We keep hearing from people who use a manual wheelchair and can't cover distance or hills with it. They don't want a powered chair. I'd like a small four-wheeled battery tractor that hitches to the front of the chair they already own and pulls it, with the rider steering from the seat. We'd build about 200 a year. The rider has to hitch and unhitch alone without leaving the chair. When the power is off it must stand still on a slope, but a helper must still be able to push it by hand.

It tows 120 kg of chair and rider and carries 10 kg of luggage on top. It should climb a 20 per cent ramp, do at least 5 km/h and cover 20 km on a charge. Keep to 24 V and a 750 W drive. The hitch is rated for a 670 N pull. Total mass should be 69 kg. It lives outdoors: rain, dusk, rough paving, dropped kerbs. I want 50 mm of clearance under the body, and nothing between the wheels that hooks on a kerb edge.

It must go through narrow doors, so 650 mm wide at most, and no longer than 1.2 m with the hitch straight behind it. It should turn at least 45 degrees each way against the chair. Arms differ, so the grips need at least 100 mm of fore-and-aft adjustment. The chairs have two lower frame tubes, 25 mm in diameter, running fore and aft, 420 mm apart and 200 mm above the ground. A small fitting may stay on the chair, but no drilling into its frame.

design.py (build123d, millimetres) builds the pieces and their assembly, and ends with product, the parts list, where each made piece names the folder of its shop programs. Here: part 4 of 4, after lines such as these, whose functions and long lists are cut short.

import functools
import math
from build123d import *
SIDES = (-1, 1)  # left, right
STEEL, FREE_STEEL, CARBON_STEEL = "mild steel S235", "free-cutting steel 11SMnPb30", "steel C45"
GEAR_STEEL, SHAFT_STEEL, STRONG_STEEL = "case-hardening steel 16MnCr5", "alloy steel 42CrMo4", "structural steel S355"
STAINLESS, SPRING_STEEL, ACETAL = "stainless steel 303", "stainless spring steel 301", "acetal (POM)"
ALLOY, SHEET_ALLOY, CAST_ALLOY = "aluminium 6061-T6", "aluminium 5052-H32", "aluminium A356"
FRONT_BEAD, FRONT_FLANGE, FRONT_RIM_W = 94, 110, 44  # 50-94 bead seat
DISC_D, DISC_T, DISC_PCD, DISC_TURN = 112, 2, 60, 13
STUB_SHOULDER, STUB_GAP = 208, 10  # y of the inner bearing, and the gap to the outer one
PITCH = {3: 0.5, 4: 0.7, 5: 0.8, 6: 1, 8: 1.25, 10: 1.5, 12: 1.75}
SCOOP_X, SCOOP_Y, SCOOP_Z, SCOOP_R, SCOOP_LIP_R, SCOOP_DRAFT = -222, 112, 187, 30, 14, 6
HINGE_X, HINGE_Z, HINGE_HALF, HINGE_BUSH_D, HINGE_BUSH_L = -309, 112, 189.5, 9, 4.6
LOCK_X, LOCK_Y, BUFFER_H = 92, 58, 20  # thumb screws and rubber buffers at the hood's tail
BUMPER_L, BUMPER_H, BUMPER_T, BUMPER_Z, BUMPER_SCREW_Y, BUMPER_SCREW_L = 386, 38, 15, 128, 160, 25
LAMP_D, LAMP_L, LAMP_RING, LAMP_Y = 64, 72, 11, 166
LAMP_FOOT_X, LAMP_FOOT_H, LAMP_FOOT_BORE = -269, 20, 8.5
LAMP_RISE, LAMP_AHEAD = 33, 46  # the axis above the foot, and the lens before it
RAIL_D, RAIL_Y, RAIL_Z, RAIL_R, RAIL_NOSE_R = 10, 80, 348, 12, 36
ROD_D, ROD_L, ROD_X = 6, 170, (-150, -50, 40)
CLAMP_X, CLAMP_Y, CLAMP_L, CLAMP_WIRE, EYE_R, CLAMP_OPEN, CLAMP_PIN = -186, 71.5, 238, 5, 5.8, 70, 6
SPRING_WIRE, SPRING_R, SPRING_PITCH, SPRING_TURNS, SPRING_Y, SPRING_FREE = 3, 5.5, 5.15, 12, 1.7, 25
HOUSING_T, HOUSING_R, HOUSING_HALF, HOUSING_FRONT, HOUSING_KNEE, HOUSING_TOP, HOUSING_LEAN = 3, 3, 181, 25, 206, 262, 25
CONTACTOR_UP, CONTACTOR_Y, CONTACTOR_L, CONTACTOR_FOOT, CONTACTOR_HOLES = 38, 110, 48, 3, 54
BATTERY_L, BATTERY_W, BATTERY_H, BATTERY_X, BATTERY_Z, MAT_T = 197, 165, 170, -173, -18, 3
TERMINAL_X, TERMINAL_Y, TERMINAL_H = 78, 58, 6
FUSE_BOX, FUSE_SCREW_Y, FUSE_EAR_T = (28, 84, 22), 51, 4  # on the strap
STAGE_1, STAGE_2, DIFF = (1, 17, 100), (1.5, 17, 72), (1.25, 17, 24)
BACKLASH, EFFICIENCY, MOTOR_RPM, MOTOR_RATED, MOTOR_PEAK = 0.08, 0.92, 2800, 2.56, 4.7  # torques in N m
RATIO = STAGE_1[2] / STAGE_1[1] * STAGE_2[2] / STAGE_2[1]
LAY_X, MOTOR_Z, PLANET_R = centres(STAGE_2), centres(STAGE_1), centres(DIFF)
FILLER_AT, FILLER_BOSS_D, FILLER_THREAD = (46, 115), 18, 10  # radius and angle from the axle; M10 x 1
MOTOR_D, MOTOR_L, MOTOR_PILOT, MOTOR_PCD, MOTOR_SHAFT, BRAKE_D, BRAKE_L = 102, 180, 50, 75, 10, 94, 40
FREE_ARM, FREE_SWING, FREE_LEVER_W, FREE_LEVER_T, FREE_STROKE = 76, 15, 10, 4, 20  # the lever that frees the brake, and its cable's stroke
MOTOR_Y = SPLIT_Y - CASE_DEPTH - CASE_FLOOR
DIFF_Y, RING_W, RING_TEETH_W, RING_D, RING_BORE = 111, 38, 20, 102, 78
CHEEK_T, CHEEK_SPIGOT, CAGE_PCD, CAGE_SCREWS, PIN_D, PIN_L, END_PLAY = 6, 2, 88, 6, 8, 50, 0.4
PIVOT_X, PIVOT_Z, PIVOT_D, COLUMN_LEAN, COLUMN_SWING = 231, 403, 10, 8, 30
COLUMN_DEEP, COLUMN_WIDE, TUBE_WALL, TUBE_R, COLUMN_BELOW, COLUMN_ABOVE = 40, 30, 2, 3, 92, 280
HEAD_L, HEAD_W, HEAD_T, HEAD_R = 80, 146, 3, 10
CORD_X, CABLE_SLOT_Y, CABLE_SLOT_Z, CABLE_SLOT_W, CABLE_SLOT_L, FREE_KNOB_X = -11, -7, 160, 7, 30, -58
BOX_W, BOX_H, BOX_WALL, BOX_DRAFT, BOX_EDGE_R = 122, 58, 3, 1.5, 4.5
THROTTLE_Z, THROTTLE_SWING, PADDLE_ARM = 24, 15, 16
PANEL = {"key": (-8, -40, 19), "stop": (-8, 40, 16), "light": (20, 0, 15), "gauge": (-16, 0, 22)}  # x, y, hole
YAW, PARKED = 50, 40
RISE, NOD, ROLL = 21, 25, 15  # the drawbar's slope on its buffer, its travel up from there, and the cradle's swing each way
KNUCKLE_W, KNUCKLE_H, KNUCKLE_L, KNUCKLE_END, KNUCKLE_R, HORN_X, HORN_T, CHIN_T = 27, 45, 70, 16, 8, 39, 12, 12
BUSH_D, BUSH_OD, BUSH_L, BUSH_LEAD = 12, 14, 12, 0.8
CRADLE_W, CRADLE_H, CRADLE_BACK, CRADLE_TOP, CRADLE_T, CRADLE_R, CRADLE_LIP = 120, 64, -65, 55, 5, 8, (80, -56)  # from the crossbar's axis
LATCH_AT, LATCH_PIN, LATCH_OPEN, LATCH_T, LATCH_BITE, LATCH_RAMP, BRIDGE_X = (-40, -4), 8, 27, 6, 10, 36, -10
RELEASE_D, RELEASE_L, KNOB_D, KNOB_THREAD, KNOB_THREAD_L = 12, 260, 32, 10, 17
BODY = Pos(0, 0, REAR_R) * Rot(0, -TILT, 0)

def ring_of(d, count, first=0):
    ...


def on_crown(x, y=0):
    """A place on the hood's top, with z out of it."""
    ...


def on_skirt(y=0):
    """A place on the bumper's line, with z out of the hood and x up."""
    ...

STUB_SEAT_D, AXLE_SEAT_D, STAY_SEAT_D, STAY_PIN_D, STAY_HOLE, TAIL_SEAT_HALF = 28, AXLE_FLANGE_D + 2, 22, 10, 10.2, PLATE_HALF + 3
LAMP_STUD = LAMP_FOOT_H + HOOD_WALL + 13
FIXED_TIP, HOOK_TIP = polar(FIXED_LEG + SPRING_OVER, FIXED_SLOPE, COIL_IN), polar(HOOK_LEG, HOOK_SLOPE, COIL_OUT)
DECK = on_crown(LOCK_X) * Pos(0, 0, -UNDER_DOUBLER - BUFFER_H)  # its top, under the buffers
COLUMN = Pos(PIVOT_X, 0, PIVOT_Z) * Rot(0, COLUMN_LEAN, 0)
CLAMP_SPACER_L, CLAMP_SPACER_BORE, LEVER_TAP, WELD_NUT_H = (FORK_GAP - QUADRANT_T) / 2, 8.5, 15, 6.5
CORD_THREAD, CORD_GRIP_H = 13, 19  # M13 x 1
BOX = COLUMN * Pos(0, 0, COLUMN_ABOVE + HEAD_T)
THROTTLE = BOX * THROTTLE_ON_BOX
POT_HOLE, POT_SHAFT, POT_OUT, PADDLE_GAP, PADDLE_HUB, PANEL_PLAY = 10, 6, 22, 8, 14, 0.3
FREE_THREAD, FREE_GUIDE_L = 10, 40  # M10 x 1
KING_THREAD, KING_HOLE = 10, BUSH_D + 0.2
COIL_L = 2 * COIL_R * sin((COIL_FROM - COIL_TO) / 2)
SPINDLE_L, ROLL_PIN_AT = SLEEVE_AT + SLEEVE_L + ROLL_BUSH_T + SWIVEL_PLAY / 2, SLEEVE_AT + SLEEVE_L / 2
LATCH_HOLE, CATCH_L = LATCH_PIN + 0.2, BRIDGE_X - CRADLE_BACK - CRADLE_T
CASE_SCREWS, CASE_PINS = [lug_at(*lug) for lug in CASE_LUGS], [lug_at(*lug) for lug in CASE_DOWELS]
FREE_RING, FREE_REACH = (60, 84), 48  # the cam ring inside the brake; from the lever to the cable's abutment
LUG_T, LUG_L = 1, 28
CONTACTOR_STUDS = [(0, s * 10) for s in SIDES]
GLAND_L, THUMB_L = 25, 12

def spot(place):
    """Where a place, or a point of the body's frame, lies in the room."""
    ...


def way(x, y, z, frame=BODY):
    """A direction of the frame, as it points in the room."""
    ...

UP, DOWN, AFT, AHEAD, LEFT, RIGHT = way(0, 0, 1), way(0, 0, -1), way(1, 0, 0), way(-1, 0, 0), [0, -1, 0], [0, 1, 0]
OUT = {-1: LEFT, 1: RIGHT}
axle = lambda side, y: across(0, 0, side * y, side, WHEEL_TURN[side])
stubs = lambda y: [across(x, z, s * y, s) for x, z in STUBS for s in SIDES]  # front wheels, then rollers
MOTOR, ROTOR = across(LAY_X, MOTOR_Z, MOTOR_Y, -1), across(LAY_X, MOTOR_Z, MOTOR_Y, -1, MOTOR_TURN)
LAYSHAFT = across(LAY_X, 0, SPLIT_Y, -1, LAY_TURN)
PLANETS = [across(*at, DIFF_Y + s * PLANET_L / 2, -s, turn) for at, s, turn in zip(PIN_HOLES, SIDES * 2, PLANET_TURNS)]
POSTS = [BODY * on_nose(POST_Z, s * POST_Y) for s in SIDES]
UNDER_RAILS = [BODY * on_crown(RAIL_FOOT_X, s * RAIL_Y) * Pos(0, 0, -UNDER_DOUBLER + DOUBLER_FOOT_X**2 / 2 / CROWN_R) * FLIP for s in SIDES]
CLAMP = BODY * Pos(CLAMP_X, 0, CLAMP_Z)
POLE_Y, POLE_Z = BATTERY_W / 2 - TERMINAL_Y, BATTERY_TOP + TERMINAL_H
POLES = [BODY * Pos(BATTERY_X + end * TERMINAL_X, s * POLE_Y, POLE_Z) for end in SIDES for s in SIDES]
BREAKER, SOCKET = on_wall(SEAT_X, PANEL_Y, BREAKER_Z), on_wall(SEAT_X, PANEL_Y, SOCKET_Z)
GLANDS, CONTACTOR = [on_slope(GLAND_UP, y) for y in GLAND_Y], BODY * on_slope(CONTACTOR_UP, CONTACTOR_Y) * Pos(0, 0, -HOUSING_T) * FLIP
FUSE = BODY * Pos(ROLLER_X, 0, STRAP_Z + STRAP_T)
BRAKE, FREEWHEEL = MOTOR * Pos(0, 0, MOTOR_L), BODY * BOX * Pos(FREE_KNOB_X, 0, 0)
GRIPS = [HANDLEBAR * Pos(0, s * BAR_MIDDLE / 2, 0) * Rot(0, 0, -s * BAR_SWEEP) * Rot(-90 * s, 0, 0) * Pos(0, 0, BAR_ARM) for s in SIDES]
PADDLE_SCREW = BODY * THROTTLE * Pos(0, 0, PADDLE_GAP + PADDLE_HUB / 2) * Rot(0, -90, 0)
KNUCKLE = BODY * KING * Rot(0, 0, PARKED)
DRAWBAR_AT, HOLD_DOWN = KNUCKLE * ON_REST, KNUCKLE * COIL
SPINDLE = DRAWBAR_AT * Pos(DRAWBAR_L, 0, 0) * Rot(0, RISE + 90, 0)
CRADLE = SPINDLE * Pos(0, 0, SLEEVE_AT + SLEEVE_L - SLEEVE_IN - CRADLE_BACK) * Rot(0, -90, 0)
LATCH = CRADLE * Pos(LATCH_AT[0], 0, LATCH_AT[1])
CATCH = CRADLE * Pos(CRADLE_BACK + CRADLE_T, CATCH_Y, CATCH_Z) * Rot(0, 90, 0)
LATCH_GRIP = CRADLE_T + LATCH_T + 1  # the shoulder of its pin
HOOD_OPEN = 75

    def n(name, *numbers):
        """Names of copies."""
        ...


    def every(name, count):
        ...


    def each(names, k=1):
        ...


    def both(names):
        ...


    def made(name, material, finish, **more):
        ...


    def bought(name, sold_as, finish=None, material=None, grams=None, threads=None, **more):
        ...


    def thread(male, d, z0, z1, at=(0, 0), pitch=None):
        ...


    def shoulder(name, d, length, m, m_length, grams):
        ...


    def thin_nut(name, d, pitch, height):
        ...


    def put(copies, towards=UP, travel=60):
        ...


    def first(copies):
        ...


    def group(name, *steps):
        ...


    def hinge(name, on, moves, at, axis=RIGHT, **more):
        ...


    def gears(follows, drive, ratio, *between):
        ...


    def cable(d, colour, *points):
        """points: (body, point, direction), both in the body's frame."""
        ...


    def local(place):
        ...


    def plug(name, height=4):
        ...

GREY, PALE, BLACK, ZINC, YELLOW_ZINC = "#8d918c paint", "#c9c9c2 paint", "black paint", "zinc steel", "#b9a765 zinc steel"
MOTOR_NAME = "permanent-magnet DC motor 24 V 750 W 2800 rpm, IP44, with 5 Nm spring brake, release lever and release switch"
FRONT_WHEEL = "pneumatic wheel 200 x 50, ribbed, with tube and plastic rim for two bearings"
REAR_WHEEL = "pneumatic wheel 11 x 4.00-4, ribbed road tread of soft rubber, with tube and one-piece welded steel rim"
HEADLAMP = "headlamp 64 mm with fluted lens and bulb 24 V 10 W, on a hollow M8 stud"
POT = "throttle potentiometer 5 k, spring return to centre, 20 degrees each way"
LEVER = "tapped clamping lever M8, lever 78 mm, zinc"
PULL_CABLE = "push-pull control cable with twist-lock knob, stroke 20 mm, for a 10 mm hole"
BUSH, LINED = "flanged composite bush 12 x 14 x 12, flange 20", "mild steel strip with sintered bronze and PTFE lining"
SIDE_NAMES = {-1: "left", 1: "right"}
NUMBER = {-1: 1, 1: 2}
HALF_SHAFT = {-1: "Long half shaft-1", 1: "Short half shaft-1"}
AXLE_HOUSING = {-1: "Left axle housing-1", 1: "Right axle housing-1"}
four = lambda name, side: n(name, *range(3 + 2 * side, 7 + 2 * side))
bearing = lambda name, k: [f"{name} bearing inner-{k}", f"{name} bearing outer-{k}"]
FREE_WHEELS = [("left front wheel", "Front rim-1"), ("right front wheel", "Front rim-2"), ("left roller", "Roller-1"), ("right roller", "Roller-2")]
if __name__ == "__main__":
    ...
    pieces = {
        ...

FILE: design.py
        **made("Layshaft", GEAR_STEEL, "steel"),
        **made("Lay wheel", GEAR_STEEL, "steel"),
        **made("Final wheel", GEAR_STEEL, "steel"),
        **made("Sun", GEAR_STEEL, "steel"),
        **made("Planet", GEAR_STEEL, "steel"),
        **made("Left cheek", CARBON_STEEL, "steel"),
        **made("Right cheek", CARBON_STEEL, "steel"),
        **made("Long half shaft", SHAFT_STEEL, "blackened steel"),
        **made("Short half shaft", SHAFT_STEEL, "blackened steel"),
        **made("Left axle housing", ALLOY, "aluminium"),
        **made("Right axle housing", ALLOY, "aluminium"),
        **made("Wheel hub", CARBON_STEEL, ZINC),
        **made("Stub axle", FREE_STEEL, ZINC),
        **made("Bearing spacer", FREE_STEEL, "blackened steel"),
        **made("Front disc", STEEL, BLACK),
        **made("Roller", ACETAL, "#cfc9a5 plastic"),
        **made("Battery mat", "rubber", "black rubber"),
        **made("Battery pad", "foam", "black foam"),
        **made("Strap post", ALLOY, "aluminium"),
        **made("Battery strap", STEEL, ZINC),
        **made("Rear housing", SHEET_ALLOY, GREY),
        **made("Controller board", "FR4", "green"),
        **made("Heat bar", ALLOY, "aluminium"),
        **made("Gap pad", "silicone", "grey rubber"),
        **made("Upright plate", STEEL, GREY),
        **made("Fork cheek", STEEL, GREY),
        **made("Fork web", STEEL, GREY),
        **made("Jaw", STEEL, GREY),
        **made("Lower jaw", STEEL, GREY),
        **made("Stop post", STEEL, GREY),
        **made("Clamp spacer", STAINLESS, "stainless steel"),
        **made("Column", STEEL, GREY),
        **made("Quadrant", STEEL, GREY),
        **made("Head plate", STEEL, GREY),
        **made("Handlebar", STRONG_STEEL, GREY),
        **made("Control box", "ABS", "black plastic"),
        **made("Paddle", "PA12", "black plastic"),
        **made("Paddle shaft", STAINLESS, "stainless steel"),
        **made("Throttle block", ALLOY, "aluminium"),
        **made("Knuckle", STRONG_STEEL, GREY),
        **made("Spring seat", STEEL, GREY),
        **made("Hold-down spring", "spring steel", ZINC),
        **made("Drawbar", STRONG_STEEL, GREY),
        **made("Drawbar link", STEEL, GREY),
        **made("Roll spindle", STRONG_STEEL, GREY),
        **made("Roll sleeve", STRONG_STEEL, GREY),
        **made("Cradle", STRONG_STEEL, GREY),
        **made("Latch hook", STRONG_STEEL, ZINC),
        **made("Latch bridge", STRONG_STEEL, ZINC),
        **made("Release lever", STRONG_STEEL, ZINC),
        **made("Latch spring", "spring steel", ZINC),
        **made("Crossbar", STRONG_STEEL, ZINC),
        **made("Crossbar cone", STEEL, ZINC),
        **made("Crossbar plate", STRONG_STEEL, ZINC),
        **made("Hinge bar", ALLOY, "aluminium"),
        **made("Hinge bush", STAINLESS, "stainless steel"),
        **made("Hood", "ABS", "#141416 plastic"),
        **made("Hood doubler", SHEET_ALLOY, "aluminium"),
        **made("Bumper", "PVC", "#232326 plastic"),
        **made("Bumper trim", SHEET_ALLOY, "aluminium"),
        **made("Lamp foot", FREE_STEEL, YELLOW_ZINC),
        **made("Rail", STEEL, PALE),
        **made("Rack rod", STEEL, PALE),
        **made("Rack slat", STEEL, PALE),
        **made("Rack leg", STEEL, PALE),
        **made("Rack ear", STEEL, PALE),
        **made("Rack bracket", STEEL, PALE),
        **made("Rack post", STEEL, PALE),
        **made("Clamp stop", STEEL, PALE),
        **made("Clamp pin", STAINLESS, "stainless steel"),
        **made("Clamp bow", STRONG_STEEL, PALE),
        **made("Clamp handle", STEEL, PALE),
        **made("Left clamp spring", SPRING_STEEL, "stainless steel"),
        **made("Right clamp spring", SPRING_STEEL, "stainless steel"),
        **bought("Motor stator", MOTOR_NAME, BLACK, "steel", 3900, [thread(False, 6, 0, 14, at) for at in ring_of(MOTOR_PCD, 4, 45)]),
        **bought("Motor rotor", MOTOR_NAME, "steel", "steel", 2600),
        **bought("Motor brake", MOTOR_NAME, ZINC, "steel", 1100),
        **bought("Brake lever", MOTOR_NAME, ZINC, "steel", 100),
        **bought("Freewheel guide", PULL_CABLE, "nickel", "brass", 20, [thread(True, FREE_THREAD, 0, -FREE_GUIDE_L, pitch=1)]),
        **bought("Freewheel knob", PULL_CABLE, "red plastic", "PA6 on a steel rod", 20),
        **bought("Battery", "sealed lead-acid AGM battery 12 V 52 Ah, 197 x 165 x 170, M6 poles", "#4a4d52 plastic", "ABS", 15000, [thread(False, 6, BATTERY_H + TERMINAL_H, BATTERY_H + TERMINAL_H - 12, (s * TERMINAL_X, TERMINAL_Y)) for s in SIDES]),
        **bought("Cable lug", "tubular crimp lug for 10 mm2 wire and an M6 bolt", "tin", "copper", 3),
        **bought("Pole boot", "insulating boot for an M6 battery pole and its lug", "black rubber", "rubber", 4),
        **bought("Link fuse", "bolt-down fuse 80 A 32 V DC in a covered holder", "black plastic", "PA6-GF30", 70),
        **bought("Contactor", "DC contactor 80 A continuous, one pole, normally open, coil 24 V 6 W, M6 studs", "black plastic", "PA6-GF30", 300),
        **bought("Breaker", "thermal circuit breaker 50 A 32 V DC, push to reset", "black plastic", "bakelite", 45, [thread(True, 12, 0, 7, pitch=1)]),
        **bought("Charging socket", "circular charging socket, 3 shrouded female poles, 10 A, M16", "nickel", "zinc", 14, [thread(True, 16, 0, 8.5, pitch=1)]),
        **bought("Key switch", "key switch 19 mm, off-on, 24 V 2 A, with key", "nickel", "zinc", 45, [thread(True, 19, 0, -14, pitch=1)]),
        **bought("Stop button", "emergency stop button 16 mm, latching, NC, 24 V 3 A", "red plastic", "PA6", 20, [thread(True, 16, 0, -12, pitch=1)]),
        **bought("Light switch", "round rocker switch 15 mm, on-off, 24 V 3 A", "black plastic", "PA6", 3),
        **bought("Charge gauge", "LED battery gauge 24 V, 22 mm panel mount", "black plastic", "PC", 18, [thread(True, 22, 0, -14, pitch=1)]),
        **bought("Throttle body", POT, "black plastic", "PA6", 22, [thread(True, POT_HOLE, 0, 6, pitch=0.75)]),
        **bought("Throttle shaft", POT, "stainless steel", "stainless steel 304", 7),
        **thin_nut("Gland nut", 16, 1.5, 3),
        **thin_nut("Breaker nut", 12, 1, 2),
        **thin_nut("Socket nut", 16, 1, 2.5),
        **thin_nut("Key switch nut", 19, 1, 3),
        **thin_nut("Stop button nut", 16, 1, 2.5),
        **thin_nut("Gauge nut", 22, 1, 3),
        **thin_nut("Throttle nut", POT_HOLE, 0.75, 2),
        **thin_nut("Freewheel nut", FREE_THREAD, 1, 3),
        **bought("Lamp bowl", HEADLAMP, "chrome", "steel", 95, [thread(True, 8, -LAMP_FOOT_H, -LAMP_STUD)]),
        **bought("Lamp lens", HEADLAMP, "clear", "glass", 30),
        **bought("Lamp bulb", HEADLAMP, "clear", "glass", 4),
        **bought("Front rim", FRONT_WHEEL, "black plastic", "PA6-GF30", 190, [thread(False, 6, FRONT_RIM_W / 2, FRONT_RIM_W / 2 - 20, at) for at in ring_of(DISC_PCD, 4)]),
        **bought("Front tube", FRONT_WHEEL, "black rubber", "rubber", 80),
        **bought("Front tyre", FRONT_WHEEL, "#55534f rubber", "rubber", 320),
        **bought("Rear rim", REAR_WHEEL, "#8f9396 paint", "steel", 640),
        **bought("Rear tube", REAR_WHEEL, "black rubber", "rubber", 170),
        **bought("Rear tyre", REAR_WHEEL, "#38383a rubber", "rubber", 1050),
        **bought("Grip", "handlebar grip for 22 mm tube, 115 long", "black rubber", "rubber", 50),
        **bought("Cable gland", "GLAND M16"),
        **bought("Buffer", "rubber buffer mount 20 x 20 M6, stud 18 mm and tapped hole", "black rubber", "rubber with steel plates", 20, [thread(True, 6, 0, -18), thread(False, 6, BUFFER_H, BUFFER_H - 9)]),
        **bought("Drawbar buffer", "stop buffer 25 x 15, polyurethane 90 Shore A, stud M6 x 10", "black rubber", "polyurethane on a steel plate", 16, [thread(True, 6, 0, 2 - CHIN_T)]),
        **bought("Release knob", "ball knob DIN 319, 32 mm, M10, black", "black plastic", "bakelite", 22, [thread(False, KNOB_THREAD, 0, KNOB_THREAD_L + 2)]),
        **bought("Chair clamp", "tube clamp DIN 3015-1, group 3, for 25 mm, aluminium", "aluminium", "aluminium", 85),
        **bought("Bumper screw", "slotted mushroom-head screw M4 x 25, head 10", ZINC, "steel", 3, [thread(True, 4, 0, -BUMPER_SCREW_L)]),
        **bought("Thumb screw", "knurled thumb screw M6 x 12, with collar, head 24", "blackened steel", "steel", 27, [thread(True, 6, 0, -THUMB_L)]),
        **bought("Lever insert", LEVER, "blackened steel", "mild steel", 21, [thread(False, 8, 0, LEVER_TAP)]),
        **bought("Clamping lever", LEVER, BLACK, "zinc die casting", 80),
        **bought("Cord grip", "threaded cord grip M13 x 1, thread 10 mm, cord 6 to 9.2 mm", "white plastic", "PA6", 4.5, [thread(True, CORD_THREAD, 0, -10, pitch=1)]),
        **bought("Weld nut", "hexagon weld nut DIN 929 M8, plain steel", GREY, STEEL, 5, [thread(False, 8, 0, WELD_NUT_H)]),
        **bought("King bush", BUSH, "tin", LINED, 5),
        **bought("Pitch bush", BUSH, "tin", LINED, 5),
        **bought("Paddle bush", BUSH, "tin", LINED, 5),
        **bought("Roll bush", "flanged composite bush 20 x 23 x 16.5, flange 30", "tin", LINED, 16),
        **bought("Shaft seal", "rotary shaft seal 20 x 30 x 7, type A, nbr", "black rubber", "rubber", 6),
        **bought("Filler plug", "screw plug DIN908 M10x1, steel, hexagon socket 5", ZINC, "steel", 7, [thread(True, FILLER_THREAD, 0, -8, pitch=1)]),
        **bought("Filler ring", "flat sealing ring DIN 7603 10 x 13.5 x 1, copper", "copper", "copper", 0.5),
        **bought("Circlip", "bore circlip DIN 472 42 x 1.75, groove 44.5 x 1.85", "blackened steel", "spring steel", 5),
        **bought("Wheel key", "feather key DIN 6885-A 6x6x32", "steel", CARBON_STEEL, 9),
        **bought("Layshaft key", "feather key DIN 6885-A 5x5x12", "steel", CARBON_STEEL, 2),
        **bought("Pinion pin", "slotted spring pin ISO 8752 3 x 14, heavy duty", "blackened steel", "spring steel", 0.5),
        **bought("Roll pin", "slotted spring pin ISO 8752 6 x 40, heavy duty", "blackened steel", "spring steel", 5),
        **bought("Planet pin", "hardened dowel pin 8 m6 x 50, steel, ISO 8734", "steel", "bearing steel 100Cr6", 20),
        **bought("End washer", "thick washer DIN 7349 M10, 25 x 4", ZINC, "steel", 13),
        **bought("Hub washer", "thick washer DIN 7349 M12, 30 x 6", ZINC, "steel", 27),
        **bought("Spindle washer", "thick washer DIN 7349 M12, 30 x 6", ZINC, "steel", 27),
        **bought("Post washer", "large or penny washer ISO7093 M6, 18 x 1.6, zinc steel", ZINC, "steel", 2.8),
        **shoulder("Torque stay", STAY_PIN_D, 20, 8, 13, 27),
        **shoulder("Pivot screw", PIVOT_D, 40, 8, 13, 39),
        **shoulder("King pin", BUSH_D, 60, KING_THREAD, 16, 76),
        **shoulder("Pitch pin", BUSH_D, 40, KING_THREAD, 16, 58),
        **shoulder("Latch pin", LATCH_PIN, LATCH_GRIP, 6, 11, 12),
        **bought("Hub nut", "ISO7040 M12", YELLOW_ZINC),
        **bought("Rim bolt", "ISO4017 M8x12", YELLOW_ZINC),
    }
    for name, number in (("Layshaft", 6001), ("Cage", 6005)):  # open, in the gear case's grease
        pieces |= bought(f"{name} bearing inner", f"BEARING {number}") | bought(f"{name} bearing outer", f"BEARING {number}")
    for name, number in (("Axle", 6004), ("Wheel", 6202)):  # they face the road
        sealed = f"BEARING {number}-2RS, deep groove ball bearing with two rubber seals", "steel", "bearing steel 100Cr6"
        pieces |= bought(f"{name} bearing inner", *sealed) | bought(f"{name} bearing outer", *sealed)
    for name, sold_as in {
        "Case dowel": "ISO2338 5x16", "Case screw": "ISO4762 M5x25", "Motor screw": "ISO4762 M6x16", "Cage screw": "ISO10642 M5x50",
        "Flange screw": "ISO4762 M6x20", "Cover screw": "ISO4762 M6x45", "Paddle insert": "INSERT M4x6", "Paddle screw": "ISO4026 M4x12",
        "Block screw": "ISO4762 M5x12", "Clamp bolt": "ISO4017 M8x60", "King washer": "ISO7089 M10", "King nut": "ISO7040 M10",
        "Stub bolt": "ISO4017 M10x75", "Disc washer": "ISO7089 M6", "Disc bolt": "ISO4017 M6x20", "Strap screw": "ISO4762 M6x70",
        "Pole bolt": "ISO4017 M6x10", "Clinch nut": "CLINCH M6", "Standoff": "STANDOFF M3x12", "Board screw": "ISO7045 M3x6",
        "Buffer nut": "ISO7040 M6", "Plate screw": "ISO4762 M8x16", "Housing screw": "ISO4762 M6x12", "Lever washer": "ISO7089 M8",
        "Pole washer": "DIN137 M6", "Pivot washer": "ISO7089 M8", "Pivot nut": "ISO7040 M8", "Box screw": "ISO4762 M3x6",
        "Pitch washer": "ISO7089 M10", "Pitch nut": "ISO7040 M10", "Hinge bar screw": "ISO4762 M6x30", "Hinge screw": "ISO7380 M6x20",
        "Post nut": "ISO4032 M6", "Bumper washer": "ISO7089 M4", "Bumper nut": "ISO10511 M4", "Lamp washer": "ISO7089 M8",
        "Lamp nut": "ISO7040 M8", "Post lock nut": "ISO7040 M6", "Rail screw": "ISO7380 M6x20", "Dome nut": "DIN1587 M6",
        "Fuse screw": "ISO7045 M4x10", "Contactor screw": "ISO7045 M4x16", "Contactor nut": "ISO10511 M4", "Spindle nut": "ISO7040 M12",
        "Latch washer": "ISO7089 M6", "Latch nut": "ISO7040 M6", "Spring screw": "ISO4762 M8x10", "Chair screw": "ISO4762 M6x45",
    }.items():
        pieces |= bought(name, sold_as, ZINC if name in ("Hinge screw", "Flange screw", "Plate screw", "Housing screw") else None)

    rack = [*every("Rail", 2), *every("Rack rod", 3), *every("Rack slat", 2), *every("Rack leg", 6), *every("Rack ear", 2), *every("Rack bracket", 2), *every("Rack post", 2), *every("Clamp stop", 2)]
    bodies = {
        "frame": ["Tub-1"],
        "rotor": each("Motor rotor, Motor pinion, Pinion pin"),
        "layshaft": [*each("Layshaft, Layshaft key, Lay wheel"), *every("Layshaft bearing inner", 2)],
        "cage": [*each("Final wheel, Left cheek, Right cheek"), *every("Cage screw", CAGE_SCREWS), *every("Planet pin", 4), *every("Cage bearing inner", 2)],
        **{f"planet {k}": n("Planet", k) for k in range(1, 5)},
        **{f"{SIDE_NAMES[s]} wheel": [HALF_SHAFT[s], *each("Sun, Axle bearing inner, Wheel key, Wheel hub, Hub washer, Hub nut, Rear rim, Rear tube, Rear tyre", NUMBER[s]), *four("Rim bolt", s)] for s in SIDES},
        **{f"{SIDE_NAMES[s]} front wheel": [*each("Front rim, Front tube, Front tyre, Front disc", NUMBER[s]), *n("Wheel bearing outer", NUMBER[s], NUMBER[s] + 4), *four("Disc washer", s), *four("Disc bolt", s)] for s in SIDES},
        **{f"{SIDE_NAMES[s]} roller": [*n("Roller", NUMBER[s]), *n("Wheel bearing outer", NUMBER[s] + 2, NUMBER[s] + 6)] for s in SIDES},
        "brake lever": each("Brake lever"),
        "hood": [*each("Hood, Hood doubler, Bumper, Bumper trim, Clamp pin, Left clamp spring, Right clamp spring"), *rack, *every("Post washer", 4),
                 *both("Bumper screw, Bumper washer, Bumper nut, Lamp bowl, Lamp lens, Lamp bulb, Lamp foot, Lamp washer, Lamp nut, Post nut, Post lock nut, Rail screw, Dome nut")],
        **{f"{SIDE_NAMES[s]} thumb screw": n("Thumb screw", NUMBER[s]) for s in SIDES},
        "clamp": each("Clamp bow, Clamp handle"),
        "column": [*each("Column, Quadrant, Head plate, Cord grip, Handlebar, Control box, Key switch, Key switch nut, Stop button, Stop button nut, Light switch, Charge gauge, Gauge nut"),
                   *each("Throttle body, Throttle nut, Throttle block, Freewheel guide, Freewheel nut"), *both("Grip, Paddle bush, Block screw"), *every("Box screw", 4)],
        "paddle": each("Throttle shaft, Paddle, Paddle shaft, Paddle insert, Paddle screw"),
        "freewheel knob": each("Freewheel knob"),
        "knuckle": [*each("Knuckle, Drawbar buffer, Spring seat, Hold-down spring"), *both("King bush, Pitch bush")],
        "drawbar": [*each("Drawbar, Pitch pin, Pitch washer, Pitch nut, Roll spindle, Roll pin, Spindle washer, Spindle nut"), *both("Drawbar link"), "Spring seat-2"],
        "cradle": [*each("Cradle, Roll sleeve, Spring screw, Latch spring"), *both("Roll bush, Latch pin, Latch washer, Latch nut")],
        "latch": [*each("Latch bridge, Release lever, Release knob"), *both("Latch hook"), "Spring screw-2"],
        "crossbar": ["Crossbar-1", *both("Crossbar cone, Crossbar plate, Chair clamp"), *every("Chair screw", 4)],
    }

    # The welds are MIG fillets; those between the rods of the carrier are resistance welds.
    # Screws and dome nuts that no lock nut or spring washer secures have a nylon locking patch, all but the thumb screws
    joins = [
        *[["Upright plate-1", copy, "weld"] for copy in both("Fork cheek") + each("Jaw, Lower jaw")],
        *[[post, jaw, "weld"] for post in both("Stop post") for jaw in each("Jaw, Lower jaw")],
        *[[cheek, copy, "weld"] for cheek in both("Fork cheek") for copy in each("Jaw, Fork web")],
        ["Weld nut-1", "Fork cheek-1", "weld"],
        *[["Column-1", copy, "weld"] for copy in each("Quadrant, Head plate, Handlebar")],
        ["Spring seat-1", "Knuckle-1", "weld"], ["Roll spindle-1", "Drawbar-1", "weld"], ["Roll sleeve-1", "Cradle-1", "weld"],
        *[[link, copy, "weld"] for link in both("Drawbar link") for copy in ("Drawbar-1", "Spring seat-2")],
        *[["Latch bridge-1", copy, "weld"] for copy in both("Latch hook") + each("Release lever")],
        *[["Crossbar-1", copy, "weld"] for copy in both("Crossbar cone, Crossbar plate")],
        *[[rod, copy, "weld"] for rod in every("Rack rod", 3) for copy in every("Rail", 2) + every("Rack slat", 2)],
        *[[f"Rail-{k}", copy, "weld"] for k in (1, 2) for copy in each("Rack ear, Rack bracket, Clamp stop", k) + n("Rack leg", 3 * k - 2, 3 * k - 1, 3 * k)],
        *[[*each("Rack post, Rack bracket", k), "weld"] for k in (1, 2)],
        ["Clamp bow-1", "Clamp handle-1", "weld"],
        *[[dowel, "Gear case-1", "press"] for dowel in every("Case dowel", 2)],
        ["Shaft seal-1", "Gear case-1", "press"], ["Shaft seal-2", "Gear cover-1", "press"],
        *[[copy, "Layshaft-1", "press"] for copy in ("Lay wheel-1", "Layshaft bearing inner-1", "Layshaft bearing inner-2")],
        ["Cage bearing inner-1", "Left cheek-1", "press"], ["Cage bearing inner-2", "Right cheek-1", "press"],
        *[[pin, "Right cheek-1", "press"] for pin in every("Planet pin", 4)],
        ["Pinion pin-1", "Motor pinion-1", "press"], ["Pinion pin-1", "Motor rotor-1", "press"],
        *[[f"Axle bearing outer-{NUMBER[s]}", AXLE_HOUSING[s], "press"] for s in SIDES],
        *[[f"Circlip-{NUMBER[s]}", AXLE_HOUSING[s], "snap"] for s in SIDES],
        *[[ring, hub, "press"] for k, (wheel, hub) in enumerate(FREE_WHEELS, 1) for ring in n("Wheel bearing outer", k, k + 4)],
        *[[copy, "Rear housing-1", "press"] for copy in every("Clinch nut", 4) + every("Standoff", 6)],
        *[[copy, "Tub-1", "glue"] for copy in ["Battery mat-1", *n("Battery pad", 1, 2)]],
        *[[pad, "Battery strap-1", "glue"] for pad in n("Battery pad", 3, 4)],
        ["Light switch-1", "Control box-1", "snap"],
        ["Hood doubler-1", "Hood-1", "glue"],
        *[[f"Heat bar-{k}", copy, "glue"] for k in (1, 2) for copy in ("Rear housing-1", f"Gap pad-{k}")],
        *[[f"Pole boot-{k}", battery, "press"] for k, battery in enumerate(2 * both("Battery"), 1)],
        ["Roll pin-1", "Roll spindle-1", "press"],
        ["Paddle insert-1", "Paddle-1", "press"],  # its knurl is melted in
        *[[grip, "Handlebar-1", "press"] for grip in every("Grip", 2)],
        *[[bush, seat, "press"] for names, seat in (("King bush, Pitch bush", "Knuckle-1"), ("Roll bush", "Roll sleeve-1"), ("Paddle bush", "Throttle block-1")) for bush in both(names)],
    ]

    back = lambda direction: [-v for v in direction]
    box_up, throttle_out, deck_up = way(0, 0, 1, BODY * BOX), way(0, 0, 1, BODY * THROTTLE), way(0, 0, 1, BODY * DECK)
    plumb, bar_aft, bar_right = way(0, 0, 1, KNUCKLE), way(1, 0, 0, CRADLE), way(0, 1, 0, CRADLE)
    HOOD_SCREWS, UNSCREWED, LOCKS = {s: f"{SIDE_NAMES[s]} hood screw" for s in SIDES}, 2700, [s * YAW - PARKED for s in SIDES]
    joints = [
        hinge("drive", "frame", "cage", (0, DIFF_Y, 0), LEFT),
        hinge("layshaft", "frame", "layshaft", LAYSHAFT, LEFT),
        hinge("motor", "frame", "rotor", MOTOR, LEFT),
        hinge("left wheel", "cage", "left wheel", (0, DIFF_Y, 0), LEFT),
        *[hinge(f"planet {k}", "cage", f"planet {k}", place, LEFT) for k, place in enumerate(PLANETS, 1)],
        hinge("right wheel", "cage", "right wheel", (0, DIFF_Y, 0), LEFT),
        *[hinge(wheel, "frame", wheel, place, LEFT) for (wheel, hub), place in zip(FREE_WHEELS, stubs(STUB_SHOULDER))],
        hinge("steer", "frame", "knuckle", KNUCKLE, plumb, range=LOCKS, holds_by="hand"),
        hinge("pitch", "knuckle", "drawbar", DRAWBAR_AT, back(bar_right), range=[0, NOD]),
        hinge("swivel", "drawbar", "cradle", SPINDLE * Pos(0, 0, ROLL_PIN_AT), bar_aft, range=[-ROLL, ROLL], holds_by="load"),
        hinge("latch", "cradle", "latch", LATCH, back(bar_right), range=[0, LATCH_OPEN]),
        {"name": "crossbar", "type": "turn-slide", "on": "cradle", "moves": "crossbar", "at": spot(CRADLE), "axis": bar_aft, "about": bar_right,
         "range": {"slide": [0, CRADLE_LIP[0]], "turn": [-NOD, NOD]}, "after": {"latch": LATCH_OPEN}, "comes_out": True, "holds_by": "load"},
        hinge("column", "frame", "column", BODY * COLUMN, range=[0, COLUMN_SWING], holds_by=["Quadrant-1", "Clamp spacer-1"]),
        # The spring inside the potentiometer brings the paddle back to the middle
        hinge("throttle", "column", "paddle", BODY * THROTTLE, throttle_out, range=[-THROTTLE_SWING, THROTTLE_SWING], holds_by="hand"),
        {"name": "freewheel", "type": "slide", "on": "column", "moves": "freewheel knob", "at": spot(FREEWHEEL), "axis": box_up, "range": [0, FREE_STROKE], "holds_by": each("Freewheel guide, Freewheel knob")},
        hinge("brake lever", "frame", "brake lever", BRAKE * Pos(0, 0, BRAKE_L / 2), range=[0, FREE_SWING]),
        hinge("hood", "frame", "hood", (HINGE_X, 0, HINGE_Z), LEFT, range=[0, HOOD_OPEN], after={name: UNSCREWED for name in HOOD_SCREWS.values()}),
        *[{"name": name, "type": "screw", "on": "frame", "moves": f"{SIDE_NAMES[s]} thumb screw", "at": spot(BODY * on_crown(LOCK_X, s * LOCK_Y)), "axis": deck_up,
           "pitch": PITCH[6], "range": [0, UNSCREWED], "comes_out": True} for s, name in HOOD_SCREWS.items()],
        hinge("clamp", "hood", "clamp", CLAMP, LEFT, range=[0, CLAMP_OPEN]),
    ]

    couples = [
        gears("layshaft", "drive", -STAGE_2[2] / STAGE_2[1], "Layshaft-1", "Final wheel-1"),
        gears("motor", "layshaft", -STAGE_1[2] / STAGE_1[1], "Motor pinion-1", "Lay wheel-1"),
        *[gears(f"planet {k}", "left wheel", -DIFF[2] / DIFF[1], f"Planet-{k}", "Sun-1") for k in (1, 3)],
        *[gears(f"planet {k + 1}", f"planet {k}", -1, f"Planet-{k + 1}", f"Planet-{k}") for k in (1, 3)],
        gears("right wheel", "planet 2", -DIFF[1] / DIFF[2], "Sun-2", "Planet-2"),
        {"follows": "brake lever", "drive": "freewheel", "ratio": FREE_SWING / FREE_STROKE, "cable": True},
    ]

    def rear_wheel(s):
        k, out = NUMBER[s], OUT[s]
        return [put(HALF_SHAFT[s], out, 420), put(bearing("Axle", k), out, 90), put(f"Circlip-{k}", out, 90), put(f"Wheel key-{k}", way(1, 0, 0, axle(s, 0)), 10),
                put(f"Wheel hub-{k}", out, 80), put(f"Hub washer-{k}", out, 25), put(f"Hub nut-{k}", out, 25),
                put(each("Rear rim, Rear tube, Rear tyre", k), out, 120), put(four("Rim bolt", s), out, 50)]

    def free_wheel(k):
        (name, hub), out = FREE_WHEELS[k - 1], OUT[SIDES[(k + 1) % 2]]
        inward = [-v for v in out]
        return [put(f"Stub axle-{k}", out, 20),
                group(name, first(each("Front rim, Front tube, Front tyre", k) if k < 3 else hub), put(bearing("Wheel", k), inward, 40), put(f"Bearing spacer-{k}", out, 50), put(bearing("Wheel", k + 4), out, 40)),
                put(f"@{name}", out, 100), put(f"End washer-{k}", out, 30), put(f"Stub bolt-{k}", out, 100)]

    nose_out, skirt_out, slope_out = way(0, 0, 1, POSTS[0]), way(0, 0, 1, BODY * on_skirt()), way(0, 0, -1, CONTACTOR)
    coil_aft, drawbar_aft = way(0, 0, 1, HOLD_DOWN), way(1, 0, 0, DRAWBAR_AT)
    bar_out = {-1: back(bar_right), 1: bar_right}
    each_side = lambda name, travel, inward=1: [put(f"{name}-{NUMBER[s]}", bar_out[s * inward], travel) for s in SIDES]
    order = [
        first("Tub-1"),
        group("drive unit",
              first("Gear case-1"), put("Shaft seal-1", LEFT, 20), put("Filler ring-1", LEFT, 10), put("Filler plug-1", LEFT, 15), put(every("Case dowel", 2), RIGHT, 20),
              group("motor", first(each("Motor stator, Motor rotor, Motor brake, Brake lever")), put("Motor pinion-1", RIGHT, 30), put("Pinion pin-1", way(1, 0, 0, ROTOR))),
              put("@motor", LEFT), put(every("Motor screw", 4), RIGHT, 70),
              # The bearings are pressed on by their inner rings; then both shafts slide into the case together, in mesh
              group("gear train",
                    first("Right cheek-1"), put(bearing("Cage", 2), RIGHT, 20), put(every("Planet pin", 4), LEFT), put("Sun-2", LEFT), put(n("Planet", 2, 4), LEFT), put(n("Planet", 1, 3), LEFT), put("Sun-1", LEFT),
                    put("Final wheel-1", LEFT), group("left cheek", first("Left cheek-1"), put(bearing("Cage", 1), LEFT, 20)), put("@left cheek", LEFT, 30), put(every("Cage screw", CAGE_SCREWS), LEFT),
                    group("layshaft", first("Layshaft-1"), put("Layshaft key-1", way(1, 0, 0, LAYSHAFT), 15), put("Lay wheel-1", LEFT, 40), put(bearing("Layshaft", 1), LEFT, 15), put(bearing("Layshaft", 2), RIGHT, 15)),
                    put("@layshaft", AFT)),
              put("@gear train", RIGHT, 100),
              group("cover", first("Gear cover-1"), put("Shaft seal-2", RIGHT, 20)),
              put("@cover", RIGHT, 70), put(every("Case screw", len(CASE_SCREWS)), RIGHT)),
        put("@drive unit", UP, 200),
        put("Right axle housing-1", RIGHT, 40), put(n("Flange screw", *range(7, 13)), RIGHT, 30), put(every("Cover screw", 4), RIGHT), put("Torque stay-1", RIGHT, 40),
        put("Left axle housing-1", LEFT, 40), put(every("Flange screw", 6), LEFT, 30),
        *[step for k in (3, 4, 1, 2) for step in free_wheel(k)],
        *[step for s in SIDES for step in (put(f"Front disc-{NUMBER[s]}", OUT[s], 20), put(four("Disc washer", s), OUT[s], 10), put(four("Disc bolt", s), OUT[s], 30))],
        *rear_wheel(-1), *rear_wheel(1),
        group("upright",
              first("Upright plate-1"), put(each("Jaw, Lower jaw"), AFT), put(both("Stop post"), plumb, 80),
              put("Fork cheek-1", LEFT), put("Weld nut-1", LEFT, 10), put("Fork web-1", RIGHT), put("Fork cheek-2", RIGHT)),
        put("@upright", AFT), put(every("Plate screw", 4), AFT, 30),
        group("housing",
              first("Rear housing-1"), put(every("Clinch nut", 4), AHEAD, 10), put(every("Standoff", 6), AFT, 20), put(both("Cable gland"), slope_out, 15), put(both("Gland nut"), back(slope_out), 10),
              put(both("Buffer"), deck_up, 30), put(both("Buffer nut"), back(deck_up), 25),
              put("Contactor-1", back(slope_out), 20), put(both("Contactor screw"), slope_out, 20), put(both("Contactor nut"), back(slope_out), 15),
              put(both("Heat bar"), AHEAD, 20), put(both("Gap pad"), AHEAD, 20), put("Controller board-1", AHEAD, 140), put(every("Board screw", 6), AHEAD, 20),
              put(each("Breaker, Charging socket"), AHEAD, 30), put(each("Breaker nut, Socket nut"), AFT, 20)),
        put("@housing", UP, 200), put(every("Housing screw", 4), AFT, 30),
        group("knuckle",
              first("Knuckle-1"), put("Spring seat-1", coil_aft, 20), put("King bush-1", back(plumb), 20), put("King bush-2", plumb, 20), *each_side("Pitch bush", 20),
              put("Drawbar buffer-1", way(0, 0, 1, DRAWBAR_AT), 20)),
        put("@knuckle", bar_aft, 80), put("King pin-1", plumb, 500), put("King washer-1", back(plumb), 25), put("King nut-1", back(plumb), 25),
        group("drawbar", first("Drawbar-1"), *each_side("Drawbar link", 20), put("Spring seat-2", back(coil_aft), 20), put("Roll spindle-1", bar_aft, 20)),
        put("@drawbar", drawbar_aft, 90), put("Pitch pin-1", bar_out[-1], 70), put("Pitch washer-1", bar_right, 25), put("Pitch nut-1", bar_right, 25), put("Hold-down spring-1", bar_right),
        group("cradle", first("Cradle-1"), put("Roll sleeve-1", back(bar_aft), 20), put("Roll bush-1", back(bar_aft), 20), put("Roll bush-2", bar_aft, 20), put("Spring screw-1", bar_aft, 20)),
        put("@cradle", bar_aft, 90), put("Roll pin-1", bar_right, 45), put("Spindle washer-1", bar_aft, 30), put("Spindle nut-1", bar_aft, 25),
        group("crossbar",
              first("Crossbar-1"), *each_side("Crossbar cone", 140), *each_side("Crossbar plate", 20), *each_side("Chair clamp", 20),
              *[put(n("Chair screw", 2 * NUMBER[s] - 1, 2 * NUMBER[s]), bar_out[s]) for s in SIDES]),
        put("@crossbar", bar_aft, 110),
        group("latch",
              first("Latch bridge-1"), put(both("Latch hook"), back(plumb), 20), put("Release lever-1", bar_aft, 20), put("Spring screw-2", back(bar_aft), 20), put("Release knob-1", plumb, 25)),
        put("@latch", plumb, 80), *each_side("Latch pin", 30), *each_side("Latch washer", 14, -1), *each_side("Latch nut", 14, -1), put("Latch spring-1", plumb, 30),
        group("column", first("Column-1"), put("Quadrant-1", throttle_out, 20), put("Handlebar-1", box_up, 30), put("Head plate-1", box_up, 20), put("Cord grip-1", box_up, 15),
              put(each("Freewheel guide, Freewheel knob"), box_up), put("Freewheel nut-1", back(box_up), 45),
              *[put(f"Grip-{k}", way(0, 0, 1, place), 130) for k, place in enumerate(GRIPS, 1)]),
        put("@column", box_up, 140), put("Pivot screw-1", LEFT, 70), put("Pivot washer-1", RIGHT, 20), put("Pivot nut-1", RIGHT, 20),
        put(every("Clamp spacer", 2), throttle_out), put("Clamp bolt-1", LEFT, 70), put("Lever washer-1", RIGHT, 20), put(each("Lever insert, Clamping lever"), RIGHT, 20),
        group("controls",
              first("Control box-1"), {"put": each("Throttle body, Throttle shaft"), "path": [[-27 * v for v in throttle_out], [-60 * v for v in box_up]]}, put("Throttle nut-1", throttle_out, 30),
              put(each("Key switch, Stop button, Light switch, Charge gauge"), box_up), put(each("Key switch nut, Stop button nut, Gauge nut"), back(box_up), 70)),
        put("@controls", box_up, 30), put(every("Box screw", 4), box_up, 80),

        group("throttle",
              first("Throttle block-1"), put("Paddle bush-1", back(throttle_out), 20), put("Paddle bush-2", throttle_out, 20), put("Paddle shaft-1", throttle_out),
              group("paddle", first("Paddle-1"), put("Paddle insert-1", way(0, 0, 1, PADDLE_SCREW), 15)), put("@paddle", back(throttle_out))),
        put("@throttle", throttle_out), put(both("Block screw"), back(box_up), 20), put("Paddle screw-1", way(0, 0, 1, PADDLE_SCREW), 15),
        put("Hinge bar-1", UP, 30), put(every("Hinge bar screw", 2), UP, 40),
        put("Battery mat-1", UP, 140), put(n("Battery pad", 1, 2), UP, 70), put("Battery-1", UP, 140), put("Battery-2", UP, 140), put(every("Strap post", 2), UP),
        group("strap", first("Battery strap-1"), put(n("Battery pad", 3, 4), DOWN, 20), put("Link fuse-1", UP, 20), put(both("Fuse screw"), UP, 30)),
        put("@strap", UP, 20), put(every("Strap screw", 2), UP, 80),
        put(every("Cable lug", 4), UP, 20), put(every("Pole washer", 4), UP, 20), put(every("Pole bolt", 4), UP, 20), put(every("Pole boot", 4), UP, 20),
        group("hood",
              first("Hood-1"), put("Hood doubler-1", back(deck_up), 20), put("Bumper-1", skirt_out, 20), put("Bumper trim-1", skirt_out, 20), put(every("Bumper screw", 2), skirt_out, 40),
              put(every("Bumper washer", 2), back(skirt_out), 15), put(every("Bumper nut", 2), back(skirt_out), 15),
              put(every("Lamp foot", 2), UP, 20), *[put(each("Lamp bowl, Lamp lens, Lamp bulb", k), UP, 40) for k in (1, 2)], put(every("Lamp washer", 2), DOWN, 20), put(every("Lamp nut", 2), DOWN, 20),
              group("carrier",
                    first("Rail-1"), put(every("Rack rod", 3), DOWN, 20), put("Rail-2", UP, 20), put(every("Rack slat", 2), UP, 20),
                    put(["Rack ear-1", *n("Rack leg", 1, 2, 3)], LEFT, 20), put(["Rack ear-2", *n("Rack leg", 4, 5, 6)], RIGHT, 20),
                    put(every("Rack bracket", 2), nose_out, 20), put(every("Rack post", 2), back(nose_out), 20), put(both("Clamp stop"), UP, 20),
                    put(both("Post nut"), back(nose_out), 25), put(both("Post washer"), back(nose_out), 25),
                    group("clamp", first("Clamp bow-1"), put("Clamp handle-1", AFT, 20)), {"put": ["@clamp"], "path": [[3 * v for v in UP], [18 * v for v in AFT], [30 * v for v in UP]]},
                    put(each("Left clamp spring, Right clamp spring"), AHEAD), put("Clamp pin-1", LEFT, 200), put("Dome nut-1", LEFT, 15), put("Dome nut-2", RIGHT, 15)),
              put("@carrier", nose_out, 40), put(n("Post washer", 3, 4), back(nose_out), 20), put(both("Post lock nut"), back(nose_out), 20), put(both("Rail screw"), way(0, 0, 1, UNDER_RAILS[0]), 25)),
        put("@hood", UP, 220),
        *[put(f"{name}-{NUMBER[s]}", OUT[s], 30) for s in SIDES for name in ("Hinge bush", "Hinge screw")],
        put(both("Thumb screw"), deck_up, 20),
    ]

    A, B, U, D, L, R = (1, 0, 0), (-1, 0, 0), (0, 0, 1), (0, 0, -1), (0, -1, 0), (0, 1, 0)  # aft, ahead, up, down, left, right
    fixed = lambda *points: [("frame", at, heading) for at, heading in points]
    lug_end = lambda k: local(POLES[k] * Pos(LUG_L, 0, 3.6))
    breaker_end = lambda side: local(BREAKER * Pos(0, side * 11, -HOUSING_T - 42))
    in_column = lambda x, y, z, heading=U: ("column", tuple((COLUMN * Pos(x, y, z)).position), way(*heading, COLUMN))
    gland_way, box_floor = way(0, 0, 1, GLANDS[0]), COLUMN_ABOVE + HEAD_T
    in_gland = lambda k: [(tuple((GLANDS[k] * Pos(0, 0, z)).position), gland_way) for z in (-12, GLAND_L + 3)]
    stud = lambda k: local(CONTACTOR * Pos(*CONTACTOR_STUDS[k], CONTACTOR_L + 10))
    on_brake = lambda up: local(BRAKE * Pos(-FREE_ARM, up, BRAKE_L / 2))
    fan_out = in_column(CORD_X, 0, box_floor + CORD_GRIP_H)
    at_control = lambda name, x, y, deep, heading: in_column(PANEL[name][0] + x, PANEL[name][1] + y, box_floor + BOX_H - deep, heading)

    def lamp_lead(s):
        """It crosses to the hood beside the hinge, where its length hardly changes."""
        across_way = (0, s, 0)
        return cable(3.5, "black",
                     *fixed((plug("lamps"), B), ((60, -70 + 3 * s, 172), B), ((-80, -70 + 3 * s, 166), B), ((-265, -70 + 3 * s, 166), B), ((-295, -50 if s > 0 else -95, 135), across_way), ((-303, s * 125, 131), across_way)),
                     ("hood", (-285, s * (LAMP_Y + 4), 154), (0.6, 0, 0.8)), ("hood", (LAMP_FOOT_X, s * LAMP_Y, SCOOP_Z + LAMP_FOOT_H - LAMP_STUD), U), ("hood", (LAMP_FOOT_X, s * LAMP_Y, SCOOP_Z + LAMP_FOOT_H + LAMP_RISE - 5), U))

    cables = [
        *[cable(6.5, "black", *fixed((lug_end(k), A), (local(FUSE * Pos(-FUSE_BOX[0] / 2, s * POLE_Y, FUSE_BOX[2] / 2)), A))) for k, s in enumerate(SIDES)],
        cable(6.5, "red", *fixed((lug_end(3), A), ((10, 80, 170), (1, 1, 0)), (breaker_end(-1), A))),
        cable(6.5, "red", *fixed((breaker_end(1), B), ((34, 138, 186), (0, -0.7, 0.7)), (stud(0), gland_way))),
        cable(6.5, "red", *fixed((stud(1), back(gland_way)), ((38, 78, 192), (0, -0.9, -0.4)), (plug("bridge"), A))),
        cable(5, "red", *fixed((breaker_end(1), B), ((66, 118, 160), L), (plug("plus"), A))),
        cable(3.5, "grey", *fixed((local(CONTACTOR * Pos(0, 19, 35)), L), ((88, 42, 196), D), (plug("contactor"), A))),
        cable(6.5, "black", *fixed((lug_end(2), A), ((20, 30, 148), (1, 1, -0.2)), (plug("minus"), A))),
        cable(6.5, "red", *fixed(((LAY_X - 8, MOTOR_Y - MOTOR_L + 15, MOTOR_Z + 59), U), ((62, -40, 150), R), ((85, plug("motor A")[1] - 3, 152), (1, 0.3, 0)), (plug("motor A"), A))),
        cable(6.5, "blue", *fixed(((LAY_X + 8, MOTOR_Y - MOTOR_L + 15, MOTOR_Z + 59), U), ((77, -62, 146), R), (plug("motor B"), A))),
        cable(5, "grey", *fixed(((LAY_X - 20, MOTOR_Y - MOTOR_L - 20, MOTOR_Z + 53), U), ((72, -120, 146), (1, 0.6, 0)), (plug("brake"), A))),
        cable(6, "grey", *fixed((local(SOCKET * Pos(0, 0, -HOUSING_T - 10)), B), ((88, 106, 146), L), ((90, 78, 149), L), (plug("charger"), A))),
        cable(5, "black", ("brake lever", on_brake(FREE_LEVER_W / 2), U), *fixed((on_brake(FREE_REACH + 10), U), ((50, -75, 203), (0.7, 0.7, 0.2)), *in_gland(1), ((190, -10, 276), (0.6, 0.2, 0.8))),
              *[in_column(CORD_X, CABLE_SLOT_Y, z) for z in (-COLUMN_BELOW - 5, CABLE_SLOT_Z - 40)], in_column(TUBE_WALL / 2 - COLUMN_DEEP / 2, CABLE_SLOT_Y, CABLE_SLOT_Z, (-0.5, 0, 0.87)),
              in_column(FREE_KNOB_X, 0, box_floor - FREE_GUIDE_L - 2), ("freewheel knob", local(FREEWHEEL * Pos(0, 0, -32)), way(*U, COLUMN))),
        cable(7, "grey", *fixed((plug("controls"), B), ((88, -30, 202), (-0.2, 1, 0.6)), *in_gland(0)),
              *[in_column(CORD_X, y, z) for y, z in ((2, -COLUMN_BELOW - 5), (2, CABLE_SLOT_Z), (0, COLUMN_ABOVE - 20))], fan_out),
        cable(2.5, "black", fan_out, in_column(CORD_X + 1, -13, box_floor + 30, L), at_control("key", 0, 8.5, 28, L)),
        cable(2.5, "black", fan_out, in_column(CORD_X + 1, 13, box_floor + 31, R), at_control("stop", 0, -7.5, 26, R)),
        cable(2.5, "black", fan_out, at_control("gauge", 4, 0, 24, U)),
        cable(2.5, "black", fan_out, at_control("light", -7.5, 0, 14, (0.8, 0, 1))),
        cable(2.5, "black", fan_out, ("column", tuple((THROTTLE * Pos(-9, 0, -BOX_WALL - 22)).position), way(0, 0, 1, THROTTLE))),
        *[lamp_lead(s) for s in SIDES],
    ]

    product = {
        "name": "Minitrac wheelchair tractor",
        "yearly": 200,
        "pieces": pieces,
        "bodies": bodies,
        "joins": joins,
        "joints": joints,
        "stops": [
            *[{"joint": "steer", "at": at, "between": ["Knuckle-1", post]} for at, post in zip(LOCKS, both("Stop post"))],
            {"joint": "pitch", "at": 0, "between": ["Drawbar-1", "Drawbar buffer-1"]},
            {"joint": "pitch", "at": NOD, "between": ["Drawbar-1", "Knuckle-1"]},
            *[{"joint": "swivel", "at": s * ROLL, "between": ["Roll sleeve-1", "Roll pin-1"]} for s in SIDES],
            *[{"joint": "latch", "at": at, "between": ["Latch bridge-1", "Cradle-1"]} for at in (0, LATCH_OPEN)],
            {"joint": "crossbar.slide", "at": 0, "between": ["Crossbar-1", "Cradle-1"]},
            *[{"joint": "freewheel", "at": at, "between": ["Freewheel knob-1", "Freewheel guide-1"]} for at in (0, FREE_STROKE)],
            *[{"joint": "column", "at": at, "between": ["Quadrant-1", "Clamp bolt-1"]} for at in (0, COLUMN_SWING)],
            *[{"joint": "throttle", "at": s * THROTTLE_SWING, "between": ["Paddle-1", "Head plate-1"]} for s in SIDES],
            {"joint": "hood", "at": 0, "between": ["Hood doubler-1", "Buffer-1"]},
            {"joint": "hood", "at": HOOD_OPEN, "between": ["Hood-1", "Tub-1"]},
            {"joint": "clamp", "at": 0, "between": ["Clamp bow-1", "Rack rod-3"]},
            {"joint": "clamp", "at": CLAMP_OPEN, "between": ["Clamp bow-1", "Clamp stop-1"]},
        ],
        "couples": couples,
        "springs": [
            *[{"copy": f"{SIDE_NAMES[s].title()} clamp spring-1", "from": ["hood", spot(CLAMP * Pos(FIXED_TIP[0], s * SPRING_Y, FIXED_TIP[1]))],
               "to": ["clamp", spot(CLAMP * Pos(HOOK_TIP[0], s * CLAMP_Y, HOOK_TIP[1]))]} for s in SIDES],
            {"copy": "Hold-down spring-1", "from": ["knuckle", spot(HOLD_DOWN)], "to": ["drawbar", spot(HOLD_DOWN * Pos(0, 0, COIL_L))]},
            {"copy": "Latch spring-1", "from": ["cradle", spot(CATCH)], "to": ["latch", spot(CATCH * Pos(0, 0, CATCH_L))]},
        ],
        "drives": [{"joint": "drive", "by": ["Motor stator-1", "Motor rotor-1"], "rated": int(MOTOR_RATED * RATIO * EFFICIENCY),
                    "peak": int(MOTOR_PEAK * RATIO * EFFICIENCY), "speed": int(6 * MOTOR_RPM / RATIO), "brake": True}],
        # The rear tyres turn with the cage only while the tractor runs straight
        "rolls": {"along": [-1, 0, 0], "wheels": [["drive", "Rear tyre-1"], ["drive", "Rear tyre-2"], ["left front wheel", "Front tyre-1"], ["right front wheel", "Front tyre-2"]], "driven_by": "drive"},
        "tools": [{"on": "Rack rod-2", "at": spot((ROD_X[1], 0, RAIL_Z)), "payload_kg": 10}],
        "carries": [{"on": every("Rack rod", 3), "newtons": 100}],
        # 24 V, 39 A rated and 70 A peak: two batteries in series over the 80 A link fuse, 50 A breaker, 80 A contactor, 10 mm2 to J10 and J2
        #   of the board, H bridge Q1 to Q4 on the heat bars, 10 mm2 from J3 and J4 to the motor. The controller measures the bridge's rail,
        #   current (both ways, by the shunts' amplifier U6) and temperature: it doesn't start on a welded contactor, and lowers the current as the bridge warms.
        # 24 V from the breaker to J1: the charging socket reaches the batteries over J8 and fuse F2, and blocks driving.
        # 24 V, 5 A behind fuse F1: over J5 and the six-core cable in the column to the key switch, and from there to the gauge, the
        #   light switch (back over J6 to both lamps, 0.8 A) and the stop button, which feeds the gate drivers and the coils of the
        #   contactor (J11, 0.25 A) and the brake (J7, 0.7 A). No two plugs fit each other's sockets.
        # 12 V, 50 mA from U4 for the gate drivers; 5 V, 20 mA from U5 for the controller, the amplifier, the throttle (J5) and the brake's release switch (J7).
        "cables": cables,
        "order": order,
        "show": [
            {"move": {"steer": -PARKED, "column": 10, "latch": LATCH_OPEN}, "seconds": 1},
            {"move": {"crossbar.slide": CRADLE_LIP[0]}, "seconds": 0.4},
            {"move": {"crossbar.slide": 0}, "seconds": 0.6},
            {"move": {"latch": 0}, "seconds": 0.3},
            {"light": True, "seconds": 0.2},
            {"move": {"throttle": THROTTLE_SWING}, "seconds": 0.3},
            {"move": {"drive": 200, "pitch": NOD / 2}, "seconds": 1.3},
            {"move": {"drive": 320, "steer": 35 - PARKED, "left wheel": -40, "swivel": 10}, "seconds": 1.2},
            {"move": {"throttle": -THROTTLE_SWING, "steer": -20 - PARKED, "swivel": -10}, "seconds": 0.5},
            {"move": {"drive": 0, "steer": -PARKED, "left wheel": 0, "pitch": 0, "swivel": 0}, "seconds": 1.3},
        ],
        "spec": {"grams": 69000, "volts": 24, "watts": 750, "loads": [{"on": "Crossbar-1", "newtons": 670, "way": bar_aft}]},
    }
